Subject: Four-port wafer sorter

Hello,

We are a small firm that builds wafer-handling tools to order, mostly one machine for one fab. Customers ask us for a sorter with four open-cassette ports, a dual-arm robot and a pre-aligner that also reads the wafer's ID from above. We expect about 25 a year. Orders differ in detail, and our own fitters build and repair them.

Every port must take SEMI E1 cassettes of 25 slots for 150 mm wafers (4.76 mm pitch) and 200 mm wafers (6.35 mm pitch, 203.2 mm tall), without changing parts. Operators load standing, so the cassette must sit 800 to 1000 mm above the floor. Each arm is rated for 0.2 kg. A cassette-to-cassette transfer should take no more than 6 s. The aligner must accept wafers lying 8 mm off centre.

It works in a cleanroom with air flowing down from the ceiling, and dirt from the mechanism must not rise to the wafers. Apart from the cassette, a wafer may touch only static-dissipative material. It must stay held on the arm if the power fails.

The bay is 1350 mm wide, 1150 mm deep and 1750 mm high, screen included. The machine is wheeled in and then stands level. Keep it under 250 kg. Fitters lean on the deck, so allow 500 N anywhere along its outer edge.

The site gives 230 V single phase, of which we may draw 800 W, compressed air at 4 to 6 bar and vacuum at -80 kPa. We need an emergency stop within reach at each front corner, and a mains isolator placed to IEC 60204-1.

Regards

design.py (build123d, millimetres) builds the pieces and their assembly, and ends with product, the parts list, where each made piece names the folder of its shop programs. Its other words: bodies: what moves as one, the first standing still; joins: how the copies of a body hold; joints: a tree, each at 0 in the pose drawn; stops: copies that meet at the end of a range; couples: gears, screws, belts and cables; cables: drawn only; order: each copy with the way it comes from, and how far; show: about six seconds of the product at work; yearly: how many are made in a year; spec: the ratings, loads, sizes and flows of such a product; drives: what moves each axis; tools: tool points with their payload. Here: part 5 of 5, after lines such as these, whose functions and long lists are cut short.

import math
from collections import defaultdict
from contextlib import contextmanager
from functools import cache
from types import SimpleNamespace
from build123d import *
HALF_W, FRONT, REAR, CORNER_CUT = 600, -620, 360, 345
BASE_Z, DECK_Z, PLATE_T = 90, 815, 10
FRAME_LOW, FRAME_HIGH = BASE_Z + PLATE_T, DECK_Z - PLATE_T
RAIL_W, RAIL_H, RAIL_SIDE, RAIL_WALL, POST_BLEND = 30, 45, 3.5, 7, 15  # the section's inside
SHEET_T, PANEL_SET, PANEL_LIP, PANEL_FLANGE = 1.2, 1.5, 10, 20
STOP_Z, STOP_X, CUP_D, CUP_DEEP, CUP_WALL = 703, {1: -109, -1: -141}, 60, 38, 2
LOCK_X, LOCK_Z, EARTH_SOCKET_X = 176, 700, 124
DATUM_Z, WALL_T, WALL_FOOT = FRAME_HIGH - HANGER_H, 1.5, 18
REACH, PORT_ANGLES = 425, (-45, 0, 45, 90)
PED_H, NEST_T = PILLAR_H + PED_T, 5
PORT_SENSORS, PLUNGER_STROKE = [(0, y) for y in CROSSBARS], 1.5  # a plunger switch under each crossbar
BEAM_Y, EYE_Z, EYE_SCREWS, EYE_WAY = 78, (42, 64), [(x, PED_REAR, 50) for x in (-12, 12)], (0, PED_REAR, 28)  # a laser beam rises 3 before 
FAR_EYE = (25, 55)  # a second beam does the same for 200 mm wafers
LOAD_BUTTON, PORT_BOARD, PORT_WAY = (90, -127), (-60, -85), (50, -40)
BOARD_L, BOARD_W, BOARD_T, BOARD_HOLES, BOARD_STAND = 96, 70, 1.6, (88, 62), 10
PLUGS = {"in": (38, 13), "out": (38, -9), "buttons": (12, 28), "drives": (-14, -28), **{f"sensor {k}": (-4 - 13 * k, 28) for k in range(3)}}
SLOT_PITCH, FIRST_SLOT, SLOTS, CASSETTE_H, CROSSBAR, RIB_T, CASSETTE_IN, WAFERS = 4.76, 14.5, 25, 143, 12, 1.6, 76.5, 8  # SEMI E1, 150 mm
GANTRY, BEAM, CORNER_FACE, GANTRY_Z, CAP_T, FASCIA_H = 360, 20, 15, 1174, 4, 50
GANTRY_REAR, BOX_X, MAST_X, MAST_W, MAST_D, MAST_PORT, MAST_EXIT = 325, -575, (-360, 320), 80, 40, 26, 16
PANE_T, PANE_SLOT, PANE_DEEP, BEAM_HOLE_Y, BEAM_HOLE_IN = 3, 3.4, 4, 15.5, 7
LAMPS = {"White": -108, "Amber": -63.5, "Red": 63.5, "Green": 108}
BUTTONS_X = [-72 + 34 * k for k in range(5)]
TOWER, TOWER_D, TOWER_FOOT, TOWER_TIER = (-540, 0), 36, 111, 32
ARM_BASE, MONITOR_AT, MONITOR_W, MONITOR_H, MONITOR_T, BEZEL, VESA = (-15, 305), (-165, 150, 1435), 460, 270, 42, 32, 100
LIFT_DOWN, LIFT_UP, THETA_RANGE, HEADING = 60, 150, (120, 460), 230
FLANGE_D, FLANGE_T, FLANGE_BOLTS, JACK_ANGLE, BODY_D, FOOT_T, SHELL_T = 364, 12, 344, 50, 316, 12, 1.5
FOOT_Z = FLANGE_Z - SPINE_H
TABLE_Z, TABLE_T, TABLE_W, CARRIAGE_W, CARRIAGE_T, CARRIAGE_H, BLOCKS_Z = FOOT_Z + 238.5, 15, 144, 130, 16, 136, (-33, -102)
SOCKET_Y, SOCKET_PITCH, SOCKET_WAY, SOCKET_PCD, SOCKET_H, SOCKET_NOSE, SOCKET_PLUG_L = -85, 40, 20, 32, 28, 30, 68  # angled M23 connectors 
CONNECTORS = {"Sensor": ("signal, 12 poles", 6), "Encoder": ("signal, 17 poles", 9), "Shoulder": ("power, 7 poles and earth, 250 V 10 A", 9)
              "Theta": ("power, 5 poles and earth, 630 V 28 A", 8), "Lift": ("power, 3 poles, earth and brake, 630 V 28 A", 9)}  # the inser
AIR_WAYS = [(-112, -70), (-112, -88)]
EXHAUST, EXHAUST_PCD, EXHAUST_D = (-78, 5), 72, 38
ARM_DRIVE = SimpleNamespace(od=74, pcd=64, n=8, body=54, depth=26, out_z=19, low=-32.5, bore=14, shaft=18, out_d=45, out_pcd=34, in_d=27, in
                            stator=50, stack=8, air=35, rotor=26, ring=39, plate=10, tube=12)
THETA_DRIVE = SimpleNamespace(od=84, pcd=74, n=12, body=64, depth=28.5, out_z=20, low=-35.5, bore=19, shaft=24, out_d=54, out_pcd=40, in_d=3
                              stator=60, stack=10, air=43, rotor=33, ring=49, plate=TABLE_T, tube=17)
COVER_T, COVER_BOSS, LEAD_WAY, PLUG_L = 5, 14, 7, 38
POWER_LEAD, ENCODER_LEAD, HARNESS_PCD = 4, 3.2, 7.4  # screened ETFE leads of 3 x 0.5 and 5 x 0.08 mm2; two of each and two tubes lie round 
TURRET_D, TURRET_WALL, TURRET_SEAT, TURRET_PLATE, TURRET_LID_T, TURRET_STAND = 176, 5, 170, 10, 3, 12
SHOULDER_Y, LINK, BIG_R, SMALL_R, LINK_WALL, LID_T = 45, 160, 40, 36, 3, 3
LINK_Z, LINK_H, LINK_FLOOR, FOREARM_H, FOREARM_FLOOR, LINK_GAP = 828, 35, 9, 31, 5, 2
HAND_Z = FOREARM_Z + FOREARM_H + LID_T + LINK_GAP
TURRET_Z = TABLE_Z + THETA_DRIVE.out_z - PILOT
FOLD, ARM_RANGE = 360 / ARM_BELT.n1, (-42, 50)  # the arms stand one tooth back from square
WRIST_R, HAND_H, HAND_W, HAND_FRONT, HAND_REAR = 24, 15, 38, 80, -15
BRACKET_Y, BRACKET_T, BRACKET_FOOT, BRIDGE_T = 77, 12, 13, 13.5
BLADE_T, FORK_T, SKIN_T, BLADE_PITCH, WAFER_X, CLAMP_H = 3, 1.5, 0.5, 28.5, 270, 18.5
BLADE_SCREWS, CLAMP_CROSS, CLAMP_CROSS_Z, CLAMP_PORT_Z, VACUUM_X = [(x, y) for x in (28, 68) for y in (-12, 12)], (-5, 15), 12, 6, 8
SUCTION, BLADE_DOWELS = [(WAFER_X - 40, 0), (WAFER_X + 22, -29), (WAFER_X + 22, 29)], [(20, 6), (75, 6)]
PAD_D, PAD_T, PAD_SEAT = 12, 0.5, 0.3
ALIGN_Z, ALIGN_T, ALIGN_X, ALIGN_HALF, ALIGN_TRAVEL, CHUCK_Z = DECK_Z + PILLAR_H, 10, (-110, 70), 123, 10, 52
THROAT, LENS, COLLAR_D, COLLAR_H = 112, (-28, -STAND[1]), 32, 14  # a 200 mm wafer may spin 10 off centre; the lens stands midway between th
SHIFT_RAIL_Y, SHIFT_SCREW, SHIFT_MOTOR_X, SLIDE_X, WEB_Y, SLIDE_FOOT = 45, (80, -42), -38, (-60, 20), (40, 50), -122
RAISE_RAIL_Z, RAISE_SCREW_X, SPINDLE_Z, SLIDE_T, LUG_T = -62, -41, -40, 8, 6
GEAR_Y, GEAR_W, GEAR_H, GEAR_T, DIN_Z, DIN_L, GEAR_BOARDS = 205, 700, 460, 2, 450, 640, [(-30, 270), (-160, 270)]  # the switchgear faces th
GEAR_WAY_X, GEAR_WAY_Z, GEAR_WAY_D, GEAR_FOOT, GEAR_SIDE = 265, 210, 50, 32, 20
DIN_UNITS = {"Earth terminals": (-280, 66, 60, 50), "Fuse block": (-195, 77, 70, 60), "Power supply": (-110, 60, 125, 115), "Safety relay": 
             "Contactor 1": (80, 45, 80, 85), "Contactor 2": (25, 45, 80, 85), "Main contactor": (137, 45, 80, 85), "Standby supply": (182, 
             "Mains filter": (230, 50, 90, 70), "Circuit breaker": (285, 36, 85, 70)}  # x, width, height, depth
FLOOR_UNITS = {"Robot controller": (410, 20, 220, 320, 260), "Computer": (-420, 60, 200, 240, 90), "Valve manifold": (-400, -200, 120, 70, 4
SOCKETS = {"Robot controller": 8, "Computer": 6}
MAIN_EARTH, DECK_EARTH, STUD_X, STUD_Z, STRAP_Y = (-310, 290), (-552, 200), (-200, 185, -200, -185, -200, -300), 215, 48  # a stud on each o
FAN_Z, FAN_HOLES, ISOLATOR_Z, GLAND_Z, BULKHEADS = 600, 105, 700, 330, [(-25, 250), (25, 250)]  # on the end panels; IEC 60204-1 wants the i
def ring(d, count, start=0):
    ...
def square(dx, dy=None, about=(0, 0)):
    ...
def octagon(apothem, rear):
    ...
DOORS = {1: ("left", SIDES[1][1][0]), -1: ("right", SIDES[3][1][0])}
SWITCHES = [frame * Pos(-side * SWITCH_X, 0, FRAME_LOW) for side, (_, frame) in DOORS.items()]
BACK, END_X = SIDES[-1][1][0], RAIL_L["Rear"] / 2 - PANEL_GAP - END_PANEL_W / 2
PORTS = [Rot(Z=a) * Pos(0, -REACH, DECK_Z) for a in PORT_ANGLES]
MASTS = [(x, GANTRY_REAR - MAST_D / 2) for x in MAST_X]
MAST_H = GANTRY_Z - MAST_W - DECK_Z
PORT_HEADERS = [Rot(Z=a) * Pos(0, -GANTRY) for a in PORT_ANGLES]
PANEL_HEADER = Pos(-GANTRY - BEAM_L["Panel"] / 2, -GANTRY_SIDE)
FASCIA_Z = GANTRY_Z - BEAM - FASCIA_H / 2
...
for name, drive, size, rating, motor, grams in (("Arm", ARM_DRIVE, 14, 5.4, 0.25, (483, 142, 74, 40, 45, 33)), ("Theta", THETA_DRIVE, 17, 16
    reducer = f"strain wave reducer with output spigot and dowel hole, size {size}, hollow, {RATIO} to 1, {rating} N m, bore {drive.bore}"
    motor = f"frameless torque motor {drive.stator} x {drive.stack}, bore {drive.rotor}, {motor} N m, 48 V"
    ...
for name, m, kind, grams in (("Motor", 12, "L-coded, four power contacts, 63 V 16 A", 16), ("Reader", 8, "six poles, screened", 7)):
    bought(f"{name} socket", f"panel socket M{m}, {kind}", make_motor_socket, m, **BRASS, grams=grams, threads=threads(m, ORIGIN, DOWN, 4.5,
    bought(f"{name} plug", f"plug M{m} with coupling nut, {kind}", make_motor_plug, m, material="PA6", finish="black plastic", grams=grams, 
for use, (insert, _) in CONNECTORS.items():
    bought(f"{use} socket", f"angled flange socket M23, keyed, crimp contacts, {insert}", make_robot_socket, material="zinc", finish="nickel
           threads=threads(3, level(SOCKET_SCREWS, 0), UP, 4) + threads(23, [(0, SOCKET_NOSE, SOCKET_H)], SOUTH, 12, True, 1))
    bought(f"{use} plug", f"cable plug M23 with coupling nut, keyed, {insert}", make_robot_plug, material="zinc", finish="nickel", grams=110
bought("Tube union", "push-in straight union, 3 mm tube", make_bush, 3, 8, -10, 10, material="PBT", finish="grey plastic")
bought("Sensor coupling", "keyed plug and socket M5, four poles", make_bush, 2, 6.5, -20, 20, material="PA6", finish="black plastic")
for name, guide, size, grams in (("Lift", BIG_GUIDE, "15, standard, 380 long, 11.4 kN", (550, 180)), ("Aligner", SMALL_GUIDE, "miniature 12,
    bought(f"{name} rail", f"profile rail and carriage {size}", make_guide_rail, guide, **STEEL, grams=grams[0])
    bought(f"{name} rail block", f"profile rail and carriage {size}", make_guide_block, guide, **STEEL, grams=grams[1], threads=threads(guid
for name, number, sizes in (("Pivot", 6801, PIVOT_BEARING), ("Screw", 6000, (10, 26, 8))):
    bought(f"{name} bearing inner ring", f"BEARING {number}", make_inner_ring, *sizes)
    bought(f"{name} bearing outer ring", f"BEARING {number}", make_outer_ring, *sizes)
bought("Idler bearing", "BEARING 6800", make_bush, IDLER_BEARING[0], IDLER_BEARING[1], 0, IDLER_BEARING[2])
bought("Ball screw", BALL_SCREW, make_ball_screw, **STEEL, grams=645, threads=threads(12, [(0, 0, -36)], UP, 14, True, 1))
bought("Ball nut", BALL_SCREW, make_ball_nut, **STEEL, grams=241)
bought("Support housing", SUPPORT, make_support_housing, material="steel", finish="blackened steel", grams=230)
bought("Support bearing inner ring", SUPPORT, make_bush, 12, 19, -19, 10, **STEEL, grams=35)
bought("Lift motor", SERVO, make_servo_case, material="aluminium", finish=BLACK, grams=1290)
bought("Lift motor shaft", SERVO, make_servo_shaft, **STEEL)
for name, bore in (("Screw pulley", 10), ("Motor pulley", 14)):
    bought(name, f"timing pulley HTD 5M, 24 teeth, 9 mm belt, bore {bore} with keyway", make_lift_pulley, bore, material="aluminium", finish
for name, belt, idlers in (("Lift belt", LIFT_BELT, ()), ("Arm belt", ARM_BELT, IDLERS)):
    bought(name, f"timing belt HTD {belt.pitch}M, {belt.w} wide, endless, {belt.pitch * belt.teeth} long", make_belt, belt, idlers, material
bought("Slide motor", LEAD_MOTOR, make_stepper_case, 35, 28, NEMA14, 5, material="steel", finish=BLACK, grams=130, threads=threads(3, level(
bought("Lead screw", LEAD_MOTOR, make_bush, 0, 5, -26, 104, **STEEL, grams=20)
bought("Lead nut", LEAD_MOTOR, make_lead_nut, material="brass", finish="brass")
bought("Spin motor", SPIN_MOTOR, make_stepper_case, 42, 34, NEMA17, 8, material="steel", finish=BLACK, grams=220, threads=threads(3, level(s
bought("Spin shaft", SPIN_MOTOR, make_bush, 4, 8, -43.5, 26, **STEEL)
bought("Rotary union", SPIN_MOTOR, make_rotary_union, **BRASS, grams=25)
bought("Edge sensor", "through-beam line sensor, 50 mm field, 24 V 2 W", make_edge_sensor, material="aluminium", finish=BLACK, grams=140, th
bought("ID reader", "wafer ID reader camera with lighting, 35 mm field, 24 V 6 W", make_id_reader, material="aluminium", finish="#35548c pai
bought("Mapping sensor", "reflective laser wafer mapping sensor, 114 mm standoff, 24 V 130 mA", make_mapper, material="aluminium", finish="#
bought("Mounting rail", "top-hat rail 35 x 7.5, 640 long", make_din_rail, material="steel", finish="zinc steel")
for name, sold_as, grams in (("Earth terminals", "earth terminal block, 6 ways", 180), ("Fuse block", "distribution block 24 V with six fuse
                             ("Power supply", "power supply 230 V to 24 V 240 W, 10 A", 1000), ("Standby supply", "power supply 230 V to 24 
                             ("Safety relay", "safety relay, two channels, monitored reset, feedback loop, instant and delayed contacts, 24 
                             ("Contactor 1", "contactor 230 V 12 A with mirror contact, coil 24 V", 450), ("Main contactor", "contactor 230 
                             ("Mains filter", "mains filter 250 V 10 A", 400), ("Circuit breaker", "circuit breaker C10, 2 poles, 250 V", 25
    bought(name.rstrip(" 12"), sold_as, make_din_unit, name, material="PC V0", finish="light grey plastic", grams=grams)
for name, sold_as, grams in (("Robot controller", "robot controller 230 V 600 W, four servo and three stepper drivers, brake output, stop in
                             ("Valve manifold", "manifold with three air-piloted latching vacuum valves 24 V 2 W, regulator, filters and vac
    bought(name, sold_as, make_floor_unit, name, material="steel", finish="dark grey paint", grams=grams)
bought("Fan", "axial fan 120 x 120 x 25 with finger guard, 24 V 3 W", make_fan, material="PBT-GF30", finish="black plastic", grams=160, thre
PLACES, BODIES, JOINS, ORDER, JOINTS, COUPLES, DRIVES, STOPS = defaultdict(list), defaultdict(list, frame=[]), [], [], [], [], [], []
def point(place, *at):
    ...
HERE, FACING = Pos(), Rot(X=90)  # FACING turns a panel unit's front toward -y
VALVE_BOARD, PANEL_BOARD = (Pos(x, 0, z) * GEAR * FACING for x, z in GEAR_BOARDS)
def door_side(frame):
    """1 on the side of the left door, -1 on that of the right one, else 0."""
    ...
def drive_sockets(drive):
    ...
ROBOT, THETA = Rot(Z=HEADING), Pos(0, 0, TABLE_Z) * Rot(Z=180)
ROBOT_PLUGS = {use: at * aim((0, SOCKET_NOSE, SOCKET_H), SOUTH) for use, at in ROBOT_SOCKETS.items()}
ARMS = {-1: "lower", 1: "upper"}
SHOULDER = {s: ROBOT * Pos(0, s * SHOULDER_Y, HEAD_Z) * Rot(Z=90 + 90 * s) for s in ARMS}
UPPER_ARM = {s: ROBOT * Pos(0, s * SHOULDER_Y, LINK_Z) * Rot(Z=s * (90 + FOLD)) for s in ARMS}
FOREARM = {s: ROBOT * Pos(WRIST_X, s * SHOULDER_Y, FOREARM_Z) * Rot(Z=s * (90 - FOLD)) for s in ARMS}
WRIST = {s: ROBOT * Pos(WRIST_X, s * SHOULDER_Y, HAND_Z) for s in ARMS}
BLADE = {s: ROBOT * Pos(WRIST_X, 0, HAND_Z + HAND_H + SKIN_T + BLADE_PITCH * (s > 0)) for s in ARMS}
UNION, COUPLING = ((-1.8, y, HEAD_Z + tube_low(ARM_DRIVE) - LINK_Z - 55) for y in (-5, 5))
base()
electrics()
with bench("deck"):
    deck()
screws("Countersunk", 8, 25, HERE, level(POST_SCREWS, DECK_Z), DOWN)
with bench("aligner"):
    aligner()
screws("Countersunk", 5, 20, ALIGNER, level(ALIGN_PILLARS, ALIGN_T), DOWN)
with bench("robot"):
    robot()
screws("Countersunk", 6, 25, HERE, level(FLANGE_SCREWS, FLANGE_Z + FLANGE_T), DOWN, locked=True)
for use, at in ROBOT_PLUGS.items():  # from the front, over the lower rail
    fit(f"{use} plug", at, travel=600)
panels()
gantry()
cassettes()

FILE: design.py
# ================================================================ Cables
# 230 V, 10 A: cord -> Isolator -> Circuit breaker -> Mains filter -> Standby supply, and Main contactor -> Power supply, and two Contactors in series -> Robot controller.
# 24 V standby, 0.6 A: Standby supply -> the OFF Power button (NC) -> the ON Power button (NO), bridged by the holding contact -> the Main contactor's coil.
# Earth: cord -> the Isolator's unswitched earth terminal -> Earth terminals -> Mains filter (and on with the mains cables) and base plate; from there a strap of its own to the deck, and to each panel and door.
#   The rear panel's strap lies in a loop 1.2 m long, so that the panel can be set aside.
# 24 V, 10 A: Power supply -> Fuse block -> Computer with ID reader (2.8 A on 4 A), monitor (1.1 A on 2 A), the bus of six I/O boards (2 A), the Robot controller's logic (2 A), two Fans (1 A), Safety relay (1 A).
#   The Computer drives the bus's RS-485 pair.
# Both Stop buttons (2 NC each) and both Door switches feed the Safety relay. Its instant contact tells the Robot controller to ramp down; 0.5 s later each of its two channels drops a Contactor, and the lift's brake falls in.
#   It closes again only on the Reset button, which lies in series with both Contactors' mirror contacts. Logic and encoders stay on through a stop, and the controller's battery keeps the turn counts while the machine is off.
# Robot controller, a power lead and an encoder lead to each motor; those of the robot pass five plugs under its foot, and each strain wave drive has a Motor plug (16 A) and a Reader plug:
#   Lift plug (28 A): lift servo 230 V, 1.6 A, 4.9 A peak, with earth and its 24 V brake output. Theta plug (28 A): 48 V, 5 A, 12 A peak.
#   Shoulder plug (10 A): two motors 48 V, 3 A, 8 A peak, through the theta axis. Encoder plug: four encoders of four cores, and their battery.
#   Sensor plug: the Mapping sensor, and both Limit switches, which stop the lift and set its brake.
#   The harness is threaded from the turret downward, crimp contacts first; these then snap into the sockets of the foot, and the split bushes close round it.
#   Shift, raise and spin steppers 24 V, 1.5 A. The controller's fast inputs read the Mapping sensor and the Edge sensor.
# I/O boards, each with six inputs and seven outputs:
#   at each port: two Port sensors, both protrusion sensors and the Load button in, four lamps out;
#     the protrusion sensors take 24 V and 0 V from J6 (far) and J7; the first Port sensor is on J5, and the second shares J8, which is for dry contacts only, with the Load button;
#   valve board: three vacuum switches in, the six coils of three latching valves out; a wafer stays held when the power fails;
#   panel board: Start, Halt and the second contact of Reset in; four tiers (the buzzer sounds with red) and three button lamps out.
# Vacuum: Bulkhead union -> Valve manifold -> 3 mm tubes, by fittings in the robot's foot, through every joint to each blade, and to the aligner's chuck.

CABLES = []
GREY, DARK, ORANGE, HOSE, EARTH = "grey plastic", "black rubber", "orange plastic", "#3c78c8 plastic", "green plastic"
WIRING_Y, UNDER_ROBOT, UNDER_DECK, UNIT_REAR = GEAR_Y + 122, FOOT_Z - 58.5, DATUM_Z - 28.5, BEAM / 2 - PANE_T / 2 + 26


def leg(body, frame, *corners):
    return [(body, Vector(point(frame, *corner))) for corner in corners]


def fixed(*corners):
    return leg("frame", HERE, *corners)


def cable(d, finish, route):
    """Straight runs between the corners of a route, and bends of over three diameters."""
    ways = [(b - a).normalized() for (_, a), (_, b) in zip(route, route[1:])]
    through = [(*route[0], ways[0])]
    for (body, corner), before, after in zip(route[1:], ways, ways[1:]):
        back = 3.1 * d * math.tan(math.radians(before.get_angle(after)) / 2)
        through += [(body, corner - before * back, before), (body, corner + after * back, after)] if back > 0.5 else [(body, corner, after)]
    through.append((*route[-1], ways[-1]))
    CABLES.append({"d": d, "finish": finish, "through": [[body, [round(v, 2) for v in at], [round(v, 3) for v in way]] for body, at, way in through]})


def terminal(name, k, row):
    """From the k-th terminal of a unit's upper (1) or lower (-1) row out to the plane of the wiring."""
    x, wide, high, deep = DIN_UNITS[name]
    x, z = x + (k - (wide // 11 - 1) / 2) * 10, DIN_Z + row * 0.38 * high
    return fixed((x, GEAR_Y + 0.7 * deep - 5, z), (x, WIRING_Y, z))


def down_from(route, z):
    """Carries a route on, plumb, to the height z."""
    body, end = route[-1]
    return route + [(body, Vector(end.X, end.Y, z))]


def socket_of(name, k, z, dz=0):
    """From the k-th socket of the controller or the computer, out and to the height z."""
    x, y, dx, _, high = FLOOR_UNITS[name]
    side, y, level_ = -math.copysign(1, x), y + 34 * (k - (SOCKETS[name] - 1) / 2), FRAME_LOW + high - 40 + dz
    return down_from(fixed((x + side * (dx / 2 + 10), y, level_), (x + side * (dx / 2 + 42 + dz), y, level_)), z)


def forward(route, side, k, y=GEAR_Y - 55):
    """Carries a route from behind the electrical plate through the k-th place of its left (-1) or right (1) grommet, to y."""
    x, z = side * GEAR_WAY_X + 9 * (k % 4 - 1.5), GEAR_WAY_Z + 9 * (k // 4 - 1)
    return down_from(route, z) + fixed((x, route[-1][1].Y, z), (x, y, z))


def to_socket(route, place, name, k):
    """Through a place of the nearer grommet to the k-th socket of the controller or the computer."""
    start, corner, _ = socket_of(name, k, 0)
    return forward(route, math.copysign(1, corner[1].X), place, corner[1].Y) + [corner, start]


def plug(board, name, rise):
    return leg("frame", board, (*PLUGS[name], BOARD_STAND + BOARD_T + 7), (*PLUGS[name], BOARD_STAND + BOARD_T + 7 + rise))


def valve(k, z):
    x, y, *_, high = FLOOR_UNITS["Valve manifold"]
    return fixed((x + 36 * (k - 1), y, FRAME_LOW + high + 36), (x + 36 * (k - 1), y, z))


def supply_cables():
    x, face = END_X, REAR - PANEL_SET
    cable(8, DARK, fixed((x, REAR + 60, 100), (x, REAR + 60, GLAND_Z), (x, face, GLAND_Z), (x, 270, GLAND_Z), (x, 270, ISOLATOR_Z - 4), (x, face - 26, ISOLATOR_Z - 4)))
    cable(7, DARK, fixed((x, face - 26, ISOLATOR_Z + 4), (x, 285, ISOLATOR_Z + 4), (x - 75, 285, ISOLATOR_Z + 4), (x - 75, 285, 482), (x - 130, WIRING_Y, 482)) + terminal("Circuit breaker", 2, 1)[::-1])
    for a, b in ((("Circuit breaker", 1, -1), ("Mains filter", 1, -1)), (("Mains filter", 0, 1), ("Standby supply", 0, 1)), (("Main contactor", 1, -1), ("Contactor 1", 1, -1)), (("Contactor 1", 1, 1), ("Contactor 2", 1, 1))):
        cable(5, DARK, terminal(*a) + terminal(*b)[::-1])
    for a, b, z, d, finish in ((("Mains filter", 1, 1), ("Main contactor", 2, 1), 520, 5, DARK), (("Main contactor", 0, -1), ("Power supply", 4, -1), 368, 5, DARK), (("Power supply", 0, 1), ("Fuse block", 6, 1), 532, 5, GREY),
                               (("Standby supply", 0, -1), ("Main contactor", 3, -1), 390, 3, GREY), (("Fuse block", 5, 1), ("Safety relay", 0, 1), 540, 4, GREY),
                               (("Safety relay", 3, 1), ("Contactor 2", 0, 1), 516, 4, GREY), (("Safety relay", 2, 1), ("Contactor 1", 3, 1), 524, 4, GREY)):
        cable(d, finish, down_from(terminal(*a), z) + down_from(terminal(*b), z)[::-1])
    cable(7, DARK, to_socket(terminal("Contactor 2", 2, -1), 10, "Robot controller", 7))
    cable(4, GREY, to_socket(terminal("Fuse block", 6, -1), 0, "Robot controller", 6))
    cable(4, "yellow plastic", to_socket(terminal("Safety relay", 3, -1), 4, "Robot controller", 6))
    cable(5, GREY, to_socket(terminal("Fuse block", 2, -1), 0, "Computer", 4))
    for k, finish in enumerate(("red plastic", DARK)):
        z, x = 548 + 3 * k, 4 * k + END_X
        cable(1.6, finish, down_from(terminal("Fuse block", 3 + k, 1), z) + fixed((x - 90, WIRING_Y, z), (x - 70, WIRING_Y, z - 30), (x, face - 12, z - 30), (x, face - 12, FAN_Z - 60)))
        cable(1.6, finish, forward(terminal("Fuse block", 3 + k, -1), -1, 10 + k) + fixed((-200, 3 * k, FOOT_Z - 25), (EXHAUST[0] - 60, 3 * k, FOOT_Z - 25)))
    cable(5, GREY, down_from(terminal("Fuse block", 5, -1), 350) + plug(VALVE_BOARD, "in", 80)[::-1])
    cable(3, GREY, to_socket(plug(VALVE_BOARD, "in", 65), 1, "Computer", 3))
    cable(5, GREY, plug(VALVE_BOARD, "out", 30) + plug(PANEL_BOARD, "in", 30)[::-1])
    cable(5, GREY, socket_of("Computer", 1, 118) + socket_of("Robot controller", 6, 118, -10)[::-1])
    for k, (side, (hand, frame)) in enumerate(DOORS.items()):
        back, hinge = PANEL_SET + SHEET_T + CUP_DEEP + 45, door_pins(side)[0][0] - side * 30
        swinging = leg(f"{hand} door", frame, (STOP_X[side], back, STOP_Z), (STOP_X[side], back + 20, STOP_Z), (STOP_X[side], back + 20, 620), (hinge, 45, 620), (hinge, 45, 560))
        cable(5, "yellow plastic", swinging + leg("frame", frame, (hinge - side * 40, 85, 400), (hinge, 45, 260), (hinge, 45, 200)) + fixed((-side * 230, -150, 200)) + forward(terminal("Safety relay", k, -1), -side, 2)[::-1])
        cable(4, "yellow plastic", leg("frame", SWITCHES[k], (0, RAIL_W + 17, 40), (0, 80, 40), (0, 110, 95)) + fixed((-side * 240, -250, 200)) + forward(terminal("Safety relay", k, -1), -side, 3)[::-1])
    for k, (x, z) in enumerate(BULKHEADS):  # vacuum, and the valves' pilot air
        cable(6, HOSE, fixed((-END_X - x, face, z), (-END_X - x, -120, z), (-420 + 40 * k, -120, 120), (-420 + 40 * k, -165, 120)))


def earth_wires():
    x, floor = 6.5 + END_X, FRAME_LOW + 2.1
    cable(4, EARTH, fixed((x, REAR - PANEL_SET - 26, ISOLATOR_Z), (x, 300, ISOLATOR_Z), (x + 15, 250, ISOLATOR_Z), (x - 90, 250, ISOLATOR_Z), (x - 90, 250, 566), (x - 130, WIRING_Y, 566)) + down_from(terminal("Earth terminals", 4, 1), 566)[::-1])
    cable(4, EARTH, down_from(terminal("Earth terminals", 5, 1), 558) + down_from(terminal("Mains filter", 3, 1), 558)[::-1])
    cable(4, EARTH, down_from(terminal("Earth terminals", 0, -1), 200) + fixed((MAIN_EARTH[0], MAIN_EARTH[1] + 30, floor), (MAIN_EARTH[0], MAIN_EARTH[1] + 5, floor)))
    (x, y), under = DECK_EARTH, FRAME_HIGH - 2.1
    cable(4, EARTH, fixed((x, y - 5, under), (x, y - 30, under), (x, y - 30, floor), (x, y - 5, floor)))
    y = PANEL_SET + SHEET_T + 2.1
    for frame, x in STRAPS:
        body = f"{DOORS[side][0]} door" if (side := door_side(frame)) else "frame"
        lifts_off = frame is BACK and x == STUD_X[-1]
        loop = [(x + 60, STRAP_Y + 10, STUD_Z - 25), (x + 120, STRAP_Y + 10, floor), (x + 560, STRAP_Y + 10, floor), (x + 560, STRAP_Y + 40, floor)] if lifts_off else [(x, STRAP_Y + 35, STUD_Z - 15)]
        cable(4, EARTH, leg(body, frame, (x, y, STUD_Z - 5), (x, y, STUD_Z - 25)) + leg("frame", frame, *loop, (x, STRAP_Y + 35, floor), (x, STRAP_Y + 5, floor)))
        if side < 0:
            cable(2, EARTH, leg(body, frame, (EARTH_SOCKET_X, PANEL_SET + 26, LOCK_Z), (EARTH_SOCKET_X, 45, LOCK_Z), (EARTH_SOCKET_X, 12, 600), (x, y, STUD_Z + 45), (x, y, STUD_Z + 5)))


def in_foot(use, dx=0, dy=0):
    """Where a lead leaves a socket of the robot's foot."""
    x, y = ROBOT_WAYS[use]
    return x + dx, y + dy, FOOT_Z - FOOT_T


def service_loop(start, x, y):
    """Up from the robot's foot, and in a wide coil to below the theta axis; the coil opens as the lift rises."""
    low = TABLE_Z + tube_low(THETA_DRIVE)
    coil = lambda *corners: [(u * (1 + x / 110), v * (1 + x / 110), z + y) for u, v, z in corners]
    along = coil((-70, -82, FOOT_Z + 36)) * (start[0] > -60)
    return (fixed(start, (*start[:2], FOOT_Z + 34 + y), *along, *coil((-128, -25, FOOT_Z + 46)))
            + leg("carriage", HERE, *coil((-112, 48, low - 62), (-45, 52, low - 46)), (x, y, low - 36 + x)))


def through_turret(start, k):
    """As the k-th of seven up the fixed tube, and in a flat bundle through a turn and a half, which winds up and opens as theta turns."""
    (x, y), z = [*ring(HARNESS_PCD, 6), (0, 0)][k], TURRET_Z + 45 + 5 * k
    coil = [(*ring(112, 1, 45 * n)[0], z + 5 + 4.5 * n) for n in range(13)]
    return service_loop(start, x, y) + leg("carriage", HERE, (x, y, TURRET_Z + TURRET_PLATE), (x, y, z)) + leg("turret", ROBOT, *coil)


def through_arm(s, y, joint_):
    """By a union under the shoulder's shaft and up it, over each fixed pulley, and into the next post by the slot in its foot."""
    which, (x, side, z) = ARMS[s], joint_
    over, floor = LINK_H - 2, LINK_FLOOR + 2
    first = (leg("turret", UPPER_ARM[s], (x, side, z - 35), (x, side, z + 21), (x, side, z + 23), (x, y, z + 45), (x, y, z + 47), (x, y, z + 75))
             + leg(f"{which} link", UPPER_ARM[s], (x, y, over), (50, y, over), (100, y, floor), (LINK + 1.8, y, floor)))
    over, floor = FOREARM_H - 2, FOREARM_FLOOR + 2
    return first + leg(f"{which} forearm", FOREARM[s], (LINK + 1.8, y, over), (100, y, over), (55, y, floor), (-1.8, y, floor))


def robot_cables():
    foot = FOOT_Z - FOOT_T
    for k, (use, (_, d)) in enumerate(CONNECTORS.items()):
        (x, y, z), out = point(ROBOT_PLUGS[use], 0, 0, SOCKET_PLUG_L), 14 * (len(CONNECTORS) - k)
        cable(d, ORANGE, socket_of("Robot controller", k + 1, z) + fixed((135 + out, y - 40 - out, z), (x, y - 40 - out, z), (x, y, z)))
    for d, start, z in ((9, in_foot("Lift"), 66), (5, in_foot("Encoder", 5, -3), 78)):
        cable(d, ORANGE, fixed(start, (*start[:2], foot + z)) + leg("frame", Pos(0, 0, foot) * LIFT_MOTOR, (0, -80, z), (0, -42, z)))
    for k, at in enumerate(LIMITS):  # down beside the spine, and round the foot's rim
        x, y, z = in_foot("Sensor", 3 - 6 * k, -3)
        rim = [(*ring(290 - 6 * k, 1, angle)[0], FOOT_Z + 6) for angle in (125, 150, 175, 200)]
        cable(2.5, DARK, leg("frame", at, (23, 0, 3), (35, 0, 3)) + fixed((*rim[0][:2], point(at, 35, 0, 0)[2]), *rim, (-112, -50, FOOT_Z + 22), (x, y, FOOT_Z + 22), (x, y, z)))
    for d, start, place, use in ((5, in_foot("Theta"), (-7, -6), "Motor"), (ENCODER_LEAD, in_foot("Encoder", -4, -4), (-7, 6), "Reader")):
        cable(d, ORANGE, service_loop(start, *place)[:-2] + leg("carriage", THETA * drive_sockets(THETA_DRIVE)[use], (0, 0, PLUG_L + 22), (0, 0, PLUG_L)))
    for k, s in enumerate(ARMS):
        for n, (d, start, use) in enumerate(((POWER_LEAD, in_foot("Shoulder", 0, 3 * s), "Motor"), (ENCODER_LEAD, in_foot("Encoder", 2.5 * s, 4), "Reader"))):
            cable(d, ORANGE, through_turret(start, 3 * k + n) + leg("turret", SHOULDER[s] * drive_sockets(ARM_DRIVE)[use], (0, 0, PLUG_L + 40), (0, 0, PLUG_L)))
        a, b = AIR_WAYS[k]
        cable(3, HOSE, valve(k, 205) + fixed((a - 60, b, UNDER_ROBOT), (a, b, UNDER_ROBOT), (a, b, foot - 7)))
        port_z, y = HAND_H + SKIN_T + BLADE_T + CLAMP_PORT_Z + BLADE_PITCH * k, -s * SHOULDER_Y
        round_ = [(0, 0, 12), (-42, 0, 12), (-42, BRACKET_Y - 6, 12), (-42, BRACKET_Y - 6, port_z)] if s > 0 else [(0, 0, port_z), (-42, 0, port_z)]
        cable(3, HOSE, through_turret((a, b, FOOT_Z + 7), 3 * k + 2) + through_arm(s, -1, UNION) + leg(f"{ARMS[s]} hand", WRIST[s], *round_, (-42, y, port_z), (HAND_REAR - 7, y, port_z)))
    z = HAND_H + 6
    below, *above = through_arm(-1, 1.6, COUPLING)
    plugged = lambda dz: leg("turret", UPPER_ARM[-1] * Pos(*COUPLING), (0, 0, dz))
    cable(2, DARK, through_turret(in_foot("Sensor", 0, 4), 6) + [below] + plugged(-2))
    cable(2, DARK, plugged(2) + above + leg("lower hand", WRIST[-1], (0, -2.5, z), (-35, -2.5, z), (-35, SHOULDER_Y + HAND_W / 2, z)))


def aligner_cables():
    x, y = ALIGN_WAY
    to_controller = lambda route, dz: down_from(route, 285 + dz) + fixed((-130, -200, 285 + dz), (130, -200, 285 + dz)) + socket_of("Robot controller", 0, 285 + dz - 30, dz)[::-1]
    cable(4, GREY, to_controller(leg("frame", ALIGNER, (SHIFT_MOTOR_X - 14, SHIFT_SCREW[0], SHIFT_SCREW[1] - 17.5), (SHIFT_MOTOR_X - 14, SHIFT_SCREW[0], -120)), -9))
    cable(4, GREY, to_controller(leg("shift", ALIGNER, (RAISE_SCREW_X, -17.5, SLIDE_FOOT - 14), (RAISE_SCREW_X, -40, SLIDE_FOOT - 14)) + leg("frame", ALIGNER, (RAISE_SCREW_X, -70, -330)), -4))
    cable(4, GREY, to_controller(leg("raise", ALIGNER, (21, 0, SPINDLE_Z - 17), (35, 0, SPINDLE_Z - 17), (35, 0, -100)) + leg("frame", ALIGNER, (50, -20, -330)), 1))
    cable(4, GREY, to_controller(leg("frame", ALIGNER, (0, THROAT + 10, 40), (x + REACH, y, 40)), 5))
    cable(3, HOSE, valve(2, 400) + leg("frame", ALIGNER, (0, -60, -300)) + leg("raise", ALIGNER, (0, 0, -140), (0, 0, SPINDLE_Z - 54)))
    arc = leg("frame", READER, (*LENS, 124), (*LENS, 146), (10, 160, 140), (60, 240, 70))
    cable(5, DARK, down_from(arc + fixed((x - 6, y, 930)), 300) + socket_of("Computer", 2, 300)[::-1])


def up_mast(k, x, y):
    """From below the deck up a mast's duct, and out at its top."""
    (a, b), z = MASTS[k], DECK_Z + MAST_H - MAST_EXIT + y
    return fixed((a + x, b + y, UNDER_DECK + y), (a + x, b + y, z), (a + x, b - 50 + y, z), (a + x, b - 50 + y, FASCIA_Z + y))


def behind(frame, spots, y, z):
    """A multicore loops from unit to unit behind a header, from right to left. Gives its way to the first."""
    for a, b in zip(spots, spots[1:]):
        cable(4, GREY, leg("frame", frame, *[(x, UNIT_REAR + out, FASCIA_Z) for x, out in ((a - 3.5, 0), (a - 3.5, 14), (b + 3.5, 14), (b + 3.5, 0))]))
    return leg("frame", frame, (spots[0] + 3.5, y, z), (spots[0] + 3.5, UNIT_REAR, z))


def port_cables():
    boards = [port * Pos(*PORT_BOARD) for port in PORTS]
    below = lambda k, name, dx, dy, z: plug(boards[k], name, 20) + leg("frame", PORTS[k], (PORT_WAY[0] + dx, PORT_WAY[1] + dy, 38.6), (PORT_WAY[0] + dx, PORT_WAY[1] + dy, z - DECK_Z))
    cable(5, GREY, forward(plug(PANEL_BOARD, "out", 50), -1, 9) + fixed((-290, 110, 360), (-290, -100, UNDER_DECK)) + below(0, "in", 0, 6, UNDER_DECK)[::-1])
    for k, (port, board) in enumerate(zip(PORTS, boards)):
        if k:
            cable(5, GREY, below(k - 1, "out", 0, -6, UNDER_DECK + 100) + below(k, "in", 0, 6, UNDER_DECK + 100)[::-1])
        for name, (x, y) in zip(("sensor 0", "buttons"), PORT_SENSORS):
            cable(2.5, DARK, leg("frame", port, (x, y, PED_H + NEST_T - 32.3), (x, y, 28)) + plug(board, name, 9.4)[::-1])
        cable(2.5, DARK, leg("frame", port, (0, BEAM_Y, EYE_Z[0]), (0, BEAM_Y, EYE_WAY[2]), (0, 40, EYE_WAY[2])) + plug(board, "sensor 2", 9.4)[::-1])
        cable(2.5, DARK, leg("frame", port, (*LOAD_BUTTON, PED_H - 26), (*LOAD_BUTTON, 28)) + plug(board, "buttons", 9.4)[::-1])
        cable(2.5, DARK, leg("frame", port, (*FAR_EYE, PED_H + NEST_T - 32.3), (*FAR_EYE, 28)) + plug(board, "sensor 1", 9.4)[::-1])
        x, y = square(7)[k]
        inside = GANTRY - 56 - 4.5 * k
        round_ = [(*p, FASCIA_Z + y) for p in octagon(inside, 0)[4:k + 2:-1]]
        harness = behind(PORT_HEADERS[k], list(LAMPS.values())[::-1], GANTRY - inside, FASCIA_Z + y)
        cable(4, GREY, below(k, "drives", 7, 0, UNDER_DECK + y) + fixed((MASTS[1][0] + x, -60, UNDER_DECK + y)) * (k < 3) + up_mast(1, x, y) + fixed((inside, 200, FASCIA_Z + y), *round_) + harness)


def gantry_cables():
    x, y = MONITOR_WAY
    to_mast = lambda name, rise, z: plug(PANEL_BOARD, name, rise) + fixed((18 - GEAR_W / 2, GEAR_Y + rise + 18.6, z), (18 - GEAR_W / 2, GEAR_Y + rise + 18.6, UNDER_DECK - 40))
    cable(4, GREY, to_mast("buttons", 25, 330) + up_mast(0, 4, 4) + leg("frame", PANEL_HEADER, (110, 56, FASCIA_Z + 4)) + behind(PANEL_HEADER, BUTTONS_X[:1:-1], 56, FASCIA_Z + 4))
    cable(4, GREY, to_mast("drives", 32, 270) + up_mast(0, -4, 4) + fixed((*TOWER, FASCIA_Z + 4), (*TOWER, GANTRY_Z + CAP_T)))
    to_button = lambda at, z: leg("frame", PANEL_HEADER, (at, 70, z), (at, UNIT_REAR, z))
    for at, source, dx, dy in ((BUTTONS_X[0], ("Main contactor", 0, 1), 0, 0.5), (BUTTONS_X[1], ("Standby supply", 1, 1), 0, 7), (BUTTONS_X[4] - 3.5, ("Safety relay", 1, 1), 7, 0)):  # ON, OFF and Reset
        cable(2.5, GREY, down_from(terminal(*source), 574 + dx + dy / 2) + fixed((-300, WIRING_Y, 574 + dx + dy / 2)) + up_mast(0, dx, dy) + to_button(at, FASCIA_Z - 2))
    cable(3, GREY, fixed((TOWER[0] + 4, TOWER[1], GANTRY_Z + CAP_T), (TOWER[0] + 4, TOWER[1], FASCIA_Z + 16)) + to_button(BUTTONS_X[2] - 3.5, FASCIA_Z + 4))  # on from the tower to the buttons' lamps
    for k, name in enumerate(("sensor 0", "sensor 1", "sensor 2", "drives")):  # vacuum switches and valves
        way = -222 + 14 * k
        cable(4, GREY, forward(plug(VALVE_BOARD, name, 40 + 6 * k), -1, 4 + k) + fixed((-300, way, GEAR_WAY_Z), (-300, way, 120), (-340, way, 120)))
    sources = (socket_of("Computer", 0, 320) + fixed((-400, 170, 420), (-400, 260, UNDER_DECK - 50)), down_from(terminal("Fuse block", 0, 1), 520) + fixed((-330, WIRING_Y, 520)))
    for k, (dx, finish) in enumerate(((-3.2, "#4c6a88 plastic"), (3.2, DARK))):  # video and touch by USB-C, and 24 V
        arm_ = fixed((x + dx, y, FASCIA_Z - 4), (x + dx, y, 1250 + 3 * dx), (-130, 215, 1296 + 3 * dx), (-190 + 30 * k, 215, 1335), (-190 + 30 * k, MONITOR_AT[1] + MONITOR_T, 1335))
        cable(5, finish, sources[k] + up_mast(0, dx, -4) + arm_)


supply_cables()
earth_wires()
robot_cables()
aligner_cables()
port_cables()
gantry_cables()

def copies(piece):
    shape = MAKERS[piece]()
    return [place * shape for place in PLACES[piece]]


if __name__ == "__main__":
    assembly = Compound(children=[
        *copies("Base plate"),  # Base plate
        *copies("Deck"),  # Deck
        *copies("Datum plate"),  # Datum plate
        *copies("Hanger"),  # Hanger
        *copies("Pillar"),  # Pillar
        *copies("Robot flange"),  # Robot flange
        *copies("Robot foot"),  # Robot foot
        *copies("Spine"),  # Spine
        *copies("Tie rod"),  # Tie rod
        *copies("Motor plate"),  # Motor plate
        *copies("Carriage plate"),  # Carriage plate
        *copies("Carriage table"),  # Carriage table
        *copies("Arm motor housing"),  # Arm motor housing
        *copies("Theta motor housing"),  # Theta motor housing
        *copies("Arm motor cover"),  # Arm motor cover
        *copies("Theta motor cover"),  # Theta motor cover
        *copies("Turret tube"),  # Turret tube
        *copies("Turret floor"),  # Turret floor
        *copies("Turret head"),  # Turret head
        *copies("Turret lid"),  # Turret lid
        *copies("Elbow sleeve"),  # Elbow sleeve
        *copies("Wrist sleeve"),  # Wrist sleeve
        *copies("Shoulder pulley"),  # Shoulder pulley
        *copies("Elbow pulley"),  # Elbow pulley
        *copies("Idler pulley"),  # Idler pulley
        *copies("Aligner top"),  # Aligner top
        *copies("Shift slide"),  # Shift slide
        *copies("Shift lug"),  # Shift lug
        *copies("Shift motor bracket"),  # Shift motor bracket
        *copies("Spindle slide"),  # Spindle slide
        *copies("Reader stand"),  # Reader stand
        *copies("Reader arm"),  # Reader arm
        *copies("Corner post"),  # Corner post
        *copies("Rear post"),  # Rear post
        *copies("Front rail"),  # Front rail
        *copies("Door rail"),  # Door rail
        *copies("Side rail"),  # Side rail
        *copies("Rear rail"),  # Rear rail
        *copies("Gantry corner"),  # Gantry corner
        *copies("Gantry post"),  # Gantry post
        *copies("Port beam"),  # Port beam
        *copies("Panel beam"),  # Panel beam
        *copies("Side beam"),  # Side beam
        *copies("Rear beam"),  # Rear beam
        *copies("Return beam"),  # Return beam
        *copies("Mast beam"),  # Mast beam
        *copies("Mast"),  # Mast
        *copies("Cross beam"),  # Cross beam
        *copies("Front panel"),  # Front panel
        *copies("Side panel"),  # Side panel
        *copies("Rear panel"),  # Rear panel
        *copies("Mains panel"),  # Mains panel
        *copies("Air panel"),  # Air panel
        *copies("Left door"),  # Left door
        *copies("Right door"),  # Right door
        *copies("Stop cup"),  # Stop cup
        *copies("Electrical plate"),  # Electrical plate
        *copies("Plate gusset"),  # Plate gusset
        *copies("Limit flag"),  # Limit flag
        *copies("Pedestal cover"),  # Pedestal cover
        *copies("Aligner case"),  # Aligner case
        *copies("Control panel"),  # Control panel
        *copies("Side fascia"),  # Side fascia
        *copies("Pedestal front"),  # Pedestal front
        *copies("Gantry cap"),  # Gantry cap
        *copies("Gantry grille"),  # Gantry grille
        *copies("Robot shell"),  # Robot shell
        *copies("Belt guard"),  # Belt guard
        *copies("Front well wall"),  # Front well wall
        *copies("Side well wall"),  # Side well wall
        *copies("Rear well wall"),  # Rear well wall
        *copies("Rear screen"),  # Rear screen
        *copies("Fascia"),  # Fascia
        *copies("Legend plate"),  # Legend plate
        *copies("Blade skin"),  # Blade skin
        *copies("Locating plate"),  # Locating plate
        *copies("Upper arm"),  # Upper arm
        *copies("Forearm"),  # Forearm
        *copies("Upper arm lid"),  # Upper arm lid
        *copies("Forearm lid"),  # Forearm lid
        *copies("Elbow collar"),  # Elbow collar
        *copies("Wrist collar"),  # Wrist collar
        *copies("Lower hand"),  # Lower hand
        *copies("Wrist bracket"),  # Wrist bracket
        *copies("Blade clamp"),  # Blade clamp
        *copies("Wrist bridge"),  # Wrist bridge
        *copies("Chuck"),  # Chuck
        *copies("Blade"),  # Blade
        *copies("Arm rotor hub"),  # Arm rotor hub
        *copies("Theta rotor hub"),  # Theta rotor hub
        *copies("Elbow post"),  # Elbow post
        *copies("Wrist post"),  # Wrist post
        *copies("Pivot spacer"),  # Pivot spacer
        *copies("Idler pin"),  # Idler pin
        *copies("Shoulder shaft"),  # Shoulder shaft
        *copies("Cable tube"),  # Cable tube
        *copies("Blade keeper"),  # Blade keeper
        *copies("Front window"),  # Front window
        *copies("Return window"),  # Return window
        *copies("Rear window"),  # Rear window
        *copies("Side window"),  # Side window
        *copies("Rest pin"),  # Rest pin
        *copies("I/O board"),  # I/O board
        *copies("Panel pin"),  # Panel pin
        *copies("Arm stop pin"),  # Arm stop pin
        *copies("Slide stop pin"),  # Slide stop pin
        *copies("Theta stop pin"),  # Theta stop pin
        *copies("Stop sleeve"),  # Stop sleeve
        *copies("Arm stop sleeve"),  # Arm stop sleeve
        *copies("Dowel"),  # Dowel
        *copies("Diamond pin"),  # Diamond pin
        *copies("Flange dowel"),  # Flange dowel
        *copies("Flange diamond pin"),  # Flange diamond pin
        *copies("Screw key"),  # Screw key
        *copies("Motor key"),  # Motor key
        *copies("Earth stud"),  # Earth stud
        *copies("Actuator stud"),  # Actuator stud
        *copies("Door bush"),  # Door bush
        *copies("Hinge screw, thread lock"),  # Hinge screw, thread lock
        *copies("Actuator nut, thread lock"),  # Actuator nut, thread lock
        *copies("Earth tag"),  # Earth tag
        *copies("Toothed washer"),  # Toothed washer
        *copies("Earth nut"),  # Earth nut
        *copies("Sensor nut"),  # Sensor nut
        *copies("Deck grommet"),  # Deck grommet
        *copies("Panel grommet"),  # Panel grommet
        *copies("Pedestal grommet"),  # Pedestal grommet
        *copies("Cap grommet"),  # Cap grommet
        *copies("Monitor grommet"),  # Monitor grommet
        *copies("Mast grommet"),  # Mast grommet
        *copies("Plate grommet"),  # Plate grommet
        *copies("Tube bush"),  # Tube bush
        *copies("Slot cover"),  # Slot cover
        *copies("Reflector"),  # Reflector
        *copies("Wafer pad"),  # Wafer pad
        *copies("Chuck pad"),  # Chuck pad
        *copies("Wafer"),  # Wafer
        *copies("Door switch"),  # Door switch
        *copies("Door actuator"),  # Door actuator
        *copies("Foot nut"),  # Foot nut
        *copies("Nut M3"),  # Nut M3
        *copies("Nut M4"),  # Nut M4
        *copies("Screw lock nut, thread lock"),  # Screw lock nut, thread lock
        *copies("Pivot nut, thread lock"),  # Pivot nut, thread lock
        *copies("Reader collar"),  # Reader collar
        *copies("Blade O-ring"),  # Blade O-ring
        *copies("Board standoff"),  # Board standoff
        *copies("Lid standoff"),  # Lid standoff
        *copies("Guard standoff"),  # Guard standoff
        *copies("Beam standoff"),  # Beam standoff
        *copies("Buffer"),  # Buffer
        *copies("Limit switch"),  # Limit switch
        *copies("Window washer"),  # Window washer
        *copies("Vacuum fitting"),  # Vacuum fitting
        *copies("Levelling foot"),  # Levelling foot
        *copies("Castor fork"),  # Castor fork
        *copies("Castor wheel"),  # Castor wheel
        *copies("Ring nut M16"),  # Ring nut M16
        *copies("Ring nut M22"),  # Ring nut M22
        *copies("White lamp"),  # White lamp
        *copies("Amber lamp"),  # Amber lamp
        *copies("Red lamp"),  # Red lamp
        *copies("Green lamp"),  # Green lamp
        *copies("Start button"),  # Start button
        *copies("Halt button"),  # Halt button
        *copies("Reset button"),  # Reset button
        *copies("Power button"),  # Power button
        *copies("Load button"),  # Load button
        *copies("Stop button"),  # Stop button
        *copies("Earth socket"),  # Earth socket
        *copies("Isolator"),  # Isolator
        *copies("Mains gland"),  # Mains gland
        *copies("Bulkhead union"),  # Bulkhead union
        *copies("Lock barrel"),  # Lock barrel
        *copies("Lock plug"),  # Lock plug
        *copies("Port sensor"),  # Port sensor
        *copies("Port sensor plunger"),  # Port sensor plunger
        *copies("Protrusion sensor"),  # Protrusion sensor
        *copies("Far protrusion sensor"),  # Far protrusion sensor
        *copies("Black cassette"),  # Black cassette
        *copies("Blue cassette"),  # Blue cassette
        *copies("Tower foot"),  # Tower foot
        *copies("Tower top"),  # Tower top
        *copies("Blue tier"),  # Blue tier
        *copies("Green tier"),  # Green tier
        *copies("Amber tier"),  # Amber tier
        *copies("Red tier"),  # Red tier
        *copies("Monitor case"),  # Monitor case
        *copies("Monitor screen"),  # Monitor screen
        *copies("Monitor arm"),  # Monitor arm
        *copies("Arm reducer housing"),  # Arm reducer housing
        *copies("Arm reducer output"),  # Arm reducer output
        *copies("Arm reducer input"),  # Arm reducer input
        *copies("Arm stator"),  # Arm stator
        *copies("Arm windings"),  # Arm windings
        *copies("Arm rotor"),  # Arm rotor
        *copies("Arm encoder ring"),  # Arm encoder ring
        *copies("Arm encoder reader"),  # Arm encoder reader
        *copies("Theta reducer housing"),  # Theta reducer housing
        *copies("Theta reducer output"),  # Theta reducer output
        *copies("Theta reducer input"),  # Theta reducer input
        *copies("Theta stator"),  # Theta stator
        *copies("Theta windings"),  # Theta windings
        *copies("Theta rotor"),  # Theta rotor
        *copies("Theta encoder ring"),  # Theta encoder ring
        *copies("Theta encoder reader"),  # Theta encoder reader
        *copies("Motor socket"),  # Motor socket
        *copies("Motor plug"),  # Motor plug
        *copies("Reader socket"),  # Reader socket
        *copies("Reader plug"),  # Reader plug
        *copies("Sensor socket"),  # Sensor socket
        *copies("Sensor plug"),  # Sensor plug
        *copies("Encoder socket"),  # Encoder socket
        *copies("Encoder plug"),  # Encoder plug
        *copies("Shoulder socket"),  # Shoulder socket
        *copies("Shoulder plug"),  # Shoulder plug
        *copies("Theta socket"),  # Theta socket
        *copies("Theta plug"),  # Theta plug
        *copies("Lift socket"),  # Lift socket
        *copies("Lift plug"),  # Lift plug
        *copies("Tube union"),  # Tube union
        *copies("Sensor coupling"),  # Sensor coupling
        *copies("Lift rail"),  # Lift rail
        *copies("Lift rail block"),  # Lift rail block
        *copies("Aligner rail"),  # Aligner rail
        *copies("Aligner rail block"),  # Aligner rail block
        *copies("Pivot bearing inner ring"),  # Pivot bearing inner ring
        *copies("Pivot bearing outer ring"),  # Pivot bearing outer ring
        *copies("Screw bearing inner ring"),  # Screw bearing inner ring
        *copies("Screw bearing outer ring"),  # Screw bearing outer ring
        *copies("Idler bearing"),  # Idler bearing
        *copies("Ball screw"),  # Ball screw
        *copies("Ball nut"),  # Ball nut
        *copies("Support housing"),  # Support housing
        *copies("Support bearing inner ring"),  # Support bearing inner ring
        *copies("Lift motor"),  # Lift motor
        *copies("Lift motor shaft"),  # Lift motor shaft
        *copies("Screw pulley"),  # Screw pulley
        *copies("Motor pulley"),  # Motor pulley
        *copies("Lift belt"),  # Lift belt
        *copies("Arm belt"),  # Arm belt
        *copies("Slide motor"),  # Slide motor
        *copies("Lead screw"),  # Lead screw
        *copies("Lead nut"),  # Lead nut
        *copies("Spin motor"),  # Spin motor
        *copies("Spin shaft"),  # Spin shaft
        *copies("Rotary union"),  # Rotary union
        *copies("Edge sensor"),  # Edge sensor
        *copies("ID reader"),  # ID reader
        *copies("Mapping sensor"),  # Mapping sensor
        *copies("Mounting rail"),  # Mounting rail
        *copies("Earth terminals"),  # Earth terminals
        *copies("Fuse block"),  # Fuse block
        *copies("Power supply"),  # Power supply
        *copies("Standby supply"),  # Standby supply
        *copies("Safety relay"),  # Safety relay
        *copies("Contactor"),  # Contactor
        *copies("Main contactor"),  # Main contactor
        *copies("Mains filter"),  # Mains filter
        *copies("Circuit breaker"),  # Circuit breaker
        *copies("Robot controller"),  # Robot controller
        *copies("Computer"),  # Computer
        *copies("Valve manifold"),  # Valve manifold
        *copies("Fan"),  # Fan
        *copies("Countersunk screw M8x25"),  # Countersunk screw M8x25
        *copies("Countersunk screw M6x20"),  # Countersunk screw M6x20
        *copies("Button screw M6x12"),  # Button screw M6x12
        *copies("Button screw M4x10"),  # Button screw M4x10
        *copies("Button screw M4x8"),  # Button screw M4x8
        *copies("Button screw M3x6"),  # Button screw M3x6
        *copies("Button screw M5x10, thread lock"),  # Button screw M5x10, thread lock
        *copies("Button screw M5x10"),  # Button screw M5x10
        *copies("Countersunk screw M4x20"),  # Countersunk screw M4x20
        *copies("Countersunk screw M5x20"),  # Countersunk screw M5x20
        *copies("Button screw M3x8"),  # Button screw M3x8
        *copies("Button screw M4x6"),  # Button screw M4x6
        *copies("Set screw M4x8"),  # Set screw M4x8
        *copies("Countersunk screw M5x16"),  # Countersunk screw M5x16
        *copies("Cap screw M3x10, thread lock"),  # Cap screw M3x10, thread lock
        *copies("Cap screw M3x8, thread lock"),  # Cap screw M3x8, thread lock
        *copies("Cap screw M3x12, thread lock"),  # Cap screw M3x12, thread lock
        *copies("Countersunk screw M3x8, thread lock"),  # Countersunk screw M3x8, thread lock
        *copies("Countersunk screw M3x16"),  # Countersunk screw M3x16
        *copies("Set screw M6x20, thread lock"),  # Set screw M6x20, thread lock
        *copies("Cap screw M3x8"),  # Cap screw M3x8
        *copies("Set screw M4x4, thread lock"),  # Set screw M4x4, thread lock
        *copies("Cap screw M3x12"),  # Cap screw M3x12
        *copies("Set screw M4x10"),  # Set screw M4x10
        *copies("Set screw M6x6"),  # Set screw M6x6
        *copies("Set screw M4x6"),  # Set screw M4x6
        *copies("Cap screw M4x30"),  # Cap screw M4x30
        *copies("Cap screw M3x30, thread lock"),  # Cap screw M3x30, thread lock
        *copies("Set screw M4x5, thread lock"),  # Set screw M4x5, thread lock
        *copies("Button screw M5x20, thread lock"),  # Button screw M5x20, thread lock
        *copies("Countersunk screw M3x10, thread lock"),  # Countersunk screw M3x10, thread lock
        *copies("Cap screw M4x16, thread lock"),  # Cap screw M4x16, thread lock
        *copies("Cap screw M4x20, thread lock"),  # Cap screw M4x20, thread lock
        *copies("Button screw M3x8, thread lock"),  # Button screw M3x8, thread lock
        *copies("Cap screw M5x25, thread lock"),  # Cap screw M5x25, thread lock
        *copies("Button screw M4x20, thread lock"),  # Button screw M4x20, thread lock
        *copies("Cap screw M5x16, thread lock"),  # Cap screw M5x16, thread lock
        *copies("Cap screw M4x12, thread lock"),  # Cap screw M4x12, thread lock
        *copies("Countersunk screw M6x25, thread lock"),  # Countersunk screw M6x25, thread lock
        *copies("Cap screw M3x16, thread lock"),  # Cap screw M3x16, thread lock
        *copies("Cap screw M6x25, thread lock"),  # Cap screw M6x25, thread lock
        *copies("Cap screw M6x20, thread lock"),  # Cap screw M6x20, thread lock
        *copies("Set screw M10x12"),  # Set screw M10x12
        *copies("Cap screw M3x25, thread lock"),  # Cap screw M3x25, thread lock
        *copies("Set screw M4x6, thread lock"),  # Set screw M4x6, thread lock
        *copies("Countersunk screw M3x12, thread lock"),  # Countersunk screw M3x12, thread lock
        *copies("Cap screw M4x45, thread lock"),  # Cap screw M4x45, thread lock
        *copies("Countersunk screw M3x30, thread lock"),  # Countersunk screw M3x30, thread lock
        *copies("Countersunk screw M3x25, thread lock"),  # Countersunk screw M3x25, thread lock
        *copies("Countersunk screw M4x20, thread lock"),  # Countersunk screw M4x20, thread lock
        *copies("Countersunk screw M5x65"),  # Countersunk screw M5x65
        *copies("Countersunk screw M3x30"),  # Countersunk screw M3x30
        *copies("Cap screw M8x100"),  # Cap screw M8x100
        *copies("Cap screw M4x10"),  # Cap screw M4x10
        *copies("Cap screw M3x10"),  # Cap screw M3x10
        *copies("Countersunk screw M4x16"),  # Countersunk screw M4x16
        *copies("Cap screw M6x25"),  # Cap screw M6x25
    ])

SLOT = DECK_Z + PED_H + NEST_T + FIRST_SLOT + 12 * SLOT_PITCH - 2.6 - (HAND_Z + HAND_H + SKIN_T + FORK_T + PAD_T - PAD_SEAT)  # lift that brings the lower blade under slot 13
FACE = [270 + angle - HEADING for angle in PORT_ANGLES]  # theta that faces each port
OUT = math.degrees(math.asin((REACH - WAFER_X) / (2 * LINK))) + FOLD  # shoulder angle at a wafer's centre
product = {
    "name": "Four-port wafer sorter with dual-arm robot",
    "yearly": 25,
    "pieces": PIECES, "bodies": BODIES, "joins": JOINS, "joints": JOINTS, "stops": STOPS, "couples": COUPLES, "drives": DRIVES, "cables": CABLES, "order": ORDER,
    "tools": [{"on": f"Blade-{k + 1}", "at": point(BLADE[s], WAFER_X, SUCTION[2][1], FORK_T), "payload_kg": 0.2} for k, s in enumerate(ARMS)],  # on a prong, beside the wafer's centre
    "show": [{"move": {"lift": SLOT, "theta": FACE[0]}, "seconds": 0.4}, {"move": {"lower shoulder": OUT}, "seconds": 0.6}, {"move": {"lift": SLOT + 2.2}, "seconds": 0.2}, {"move": {"lower shoulder": 0}, "seconds": 0.6},
             {"move": {"theta": 180 - HEADING, "lift": 14}, "seconds": 0.5}, {"move": {"lower shoulder": OUT}, "seconds": 0.6}, {"move": {"lift": 6, "raise": 4}, "seconds": 0.2}, {"move": {"lower shoulder": 0}, "seconds": 0.5},
             {"move": {"spin": 360, "shift": 6, "theta": FACE[3], "lift": 60}, "seconds": 1.5}, {"move": {"upper shoulder": OUT, "shift": 0, "raise": 0}, "seconds": 0.6},
             {"move": {"upper shoulder": 0}, "seconds": 0.6}, {"move": {"theta": 0, "lift": 0}, "seconds": 0.9}],
    "spec": {"size": [2 * HALF_W, REAR - FRONT, None], "grams": 173000, "volts": 230, "watts": 800,
             "flows": [{"of": "air", "bar": 0.8, "bore": 0.5, "in": point(BLADE[s], *at, 0.9), "out": point(BLADE[s], HAND_REAR - 3, 0, BLADE_T + CLAMP_PORT_Z)} for s in ARMS for at in SUCTION]
             + [{"of": "air", "bar": 0.8, "bore": 2, "in": point(ALIGNER, 0, 0, CHUCK_Z - 3), "out": point(ALIGNER, 0, 0, SPINDLE_Z - 51)}]},
}
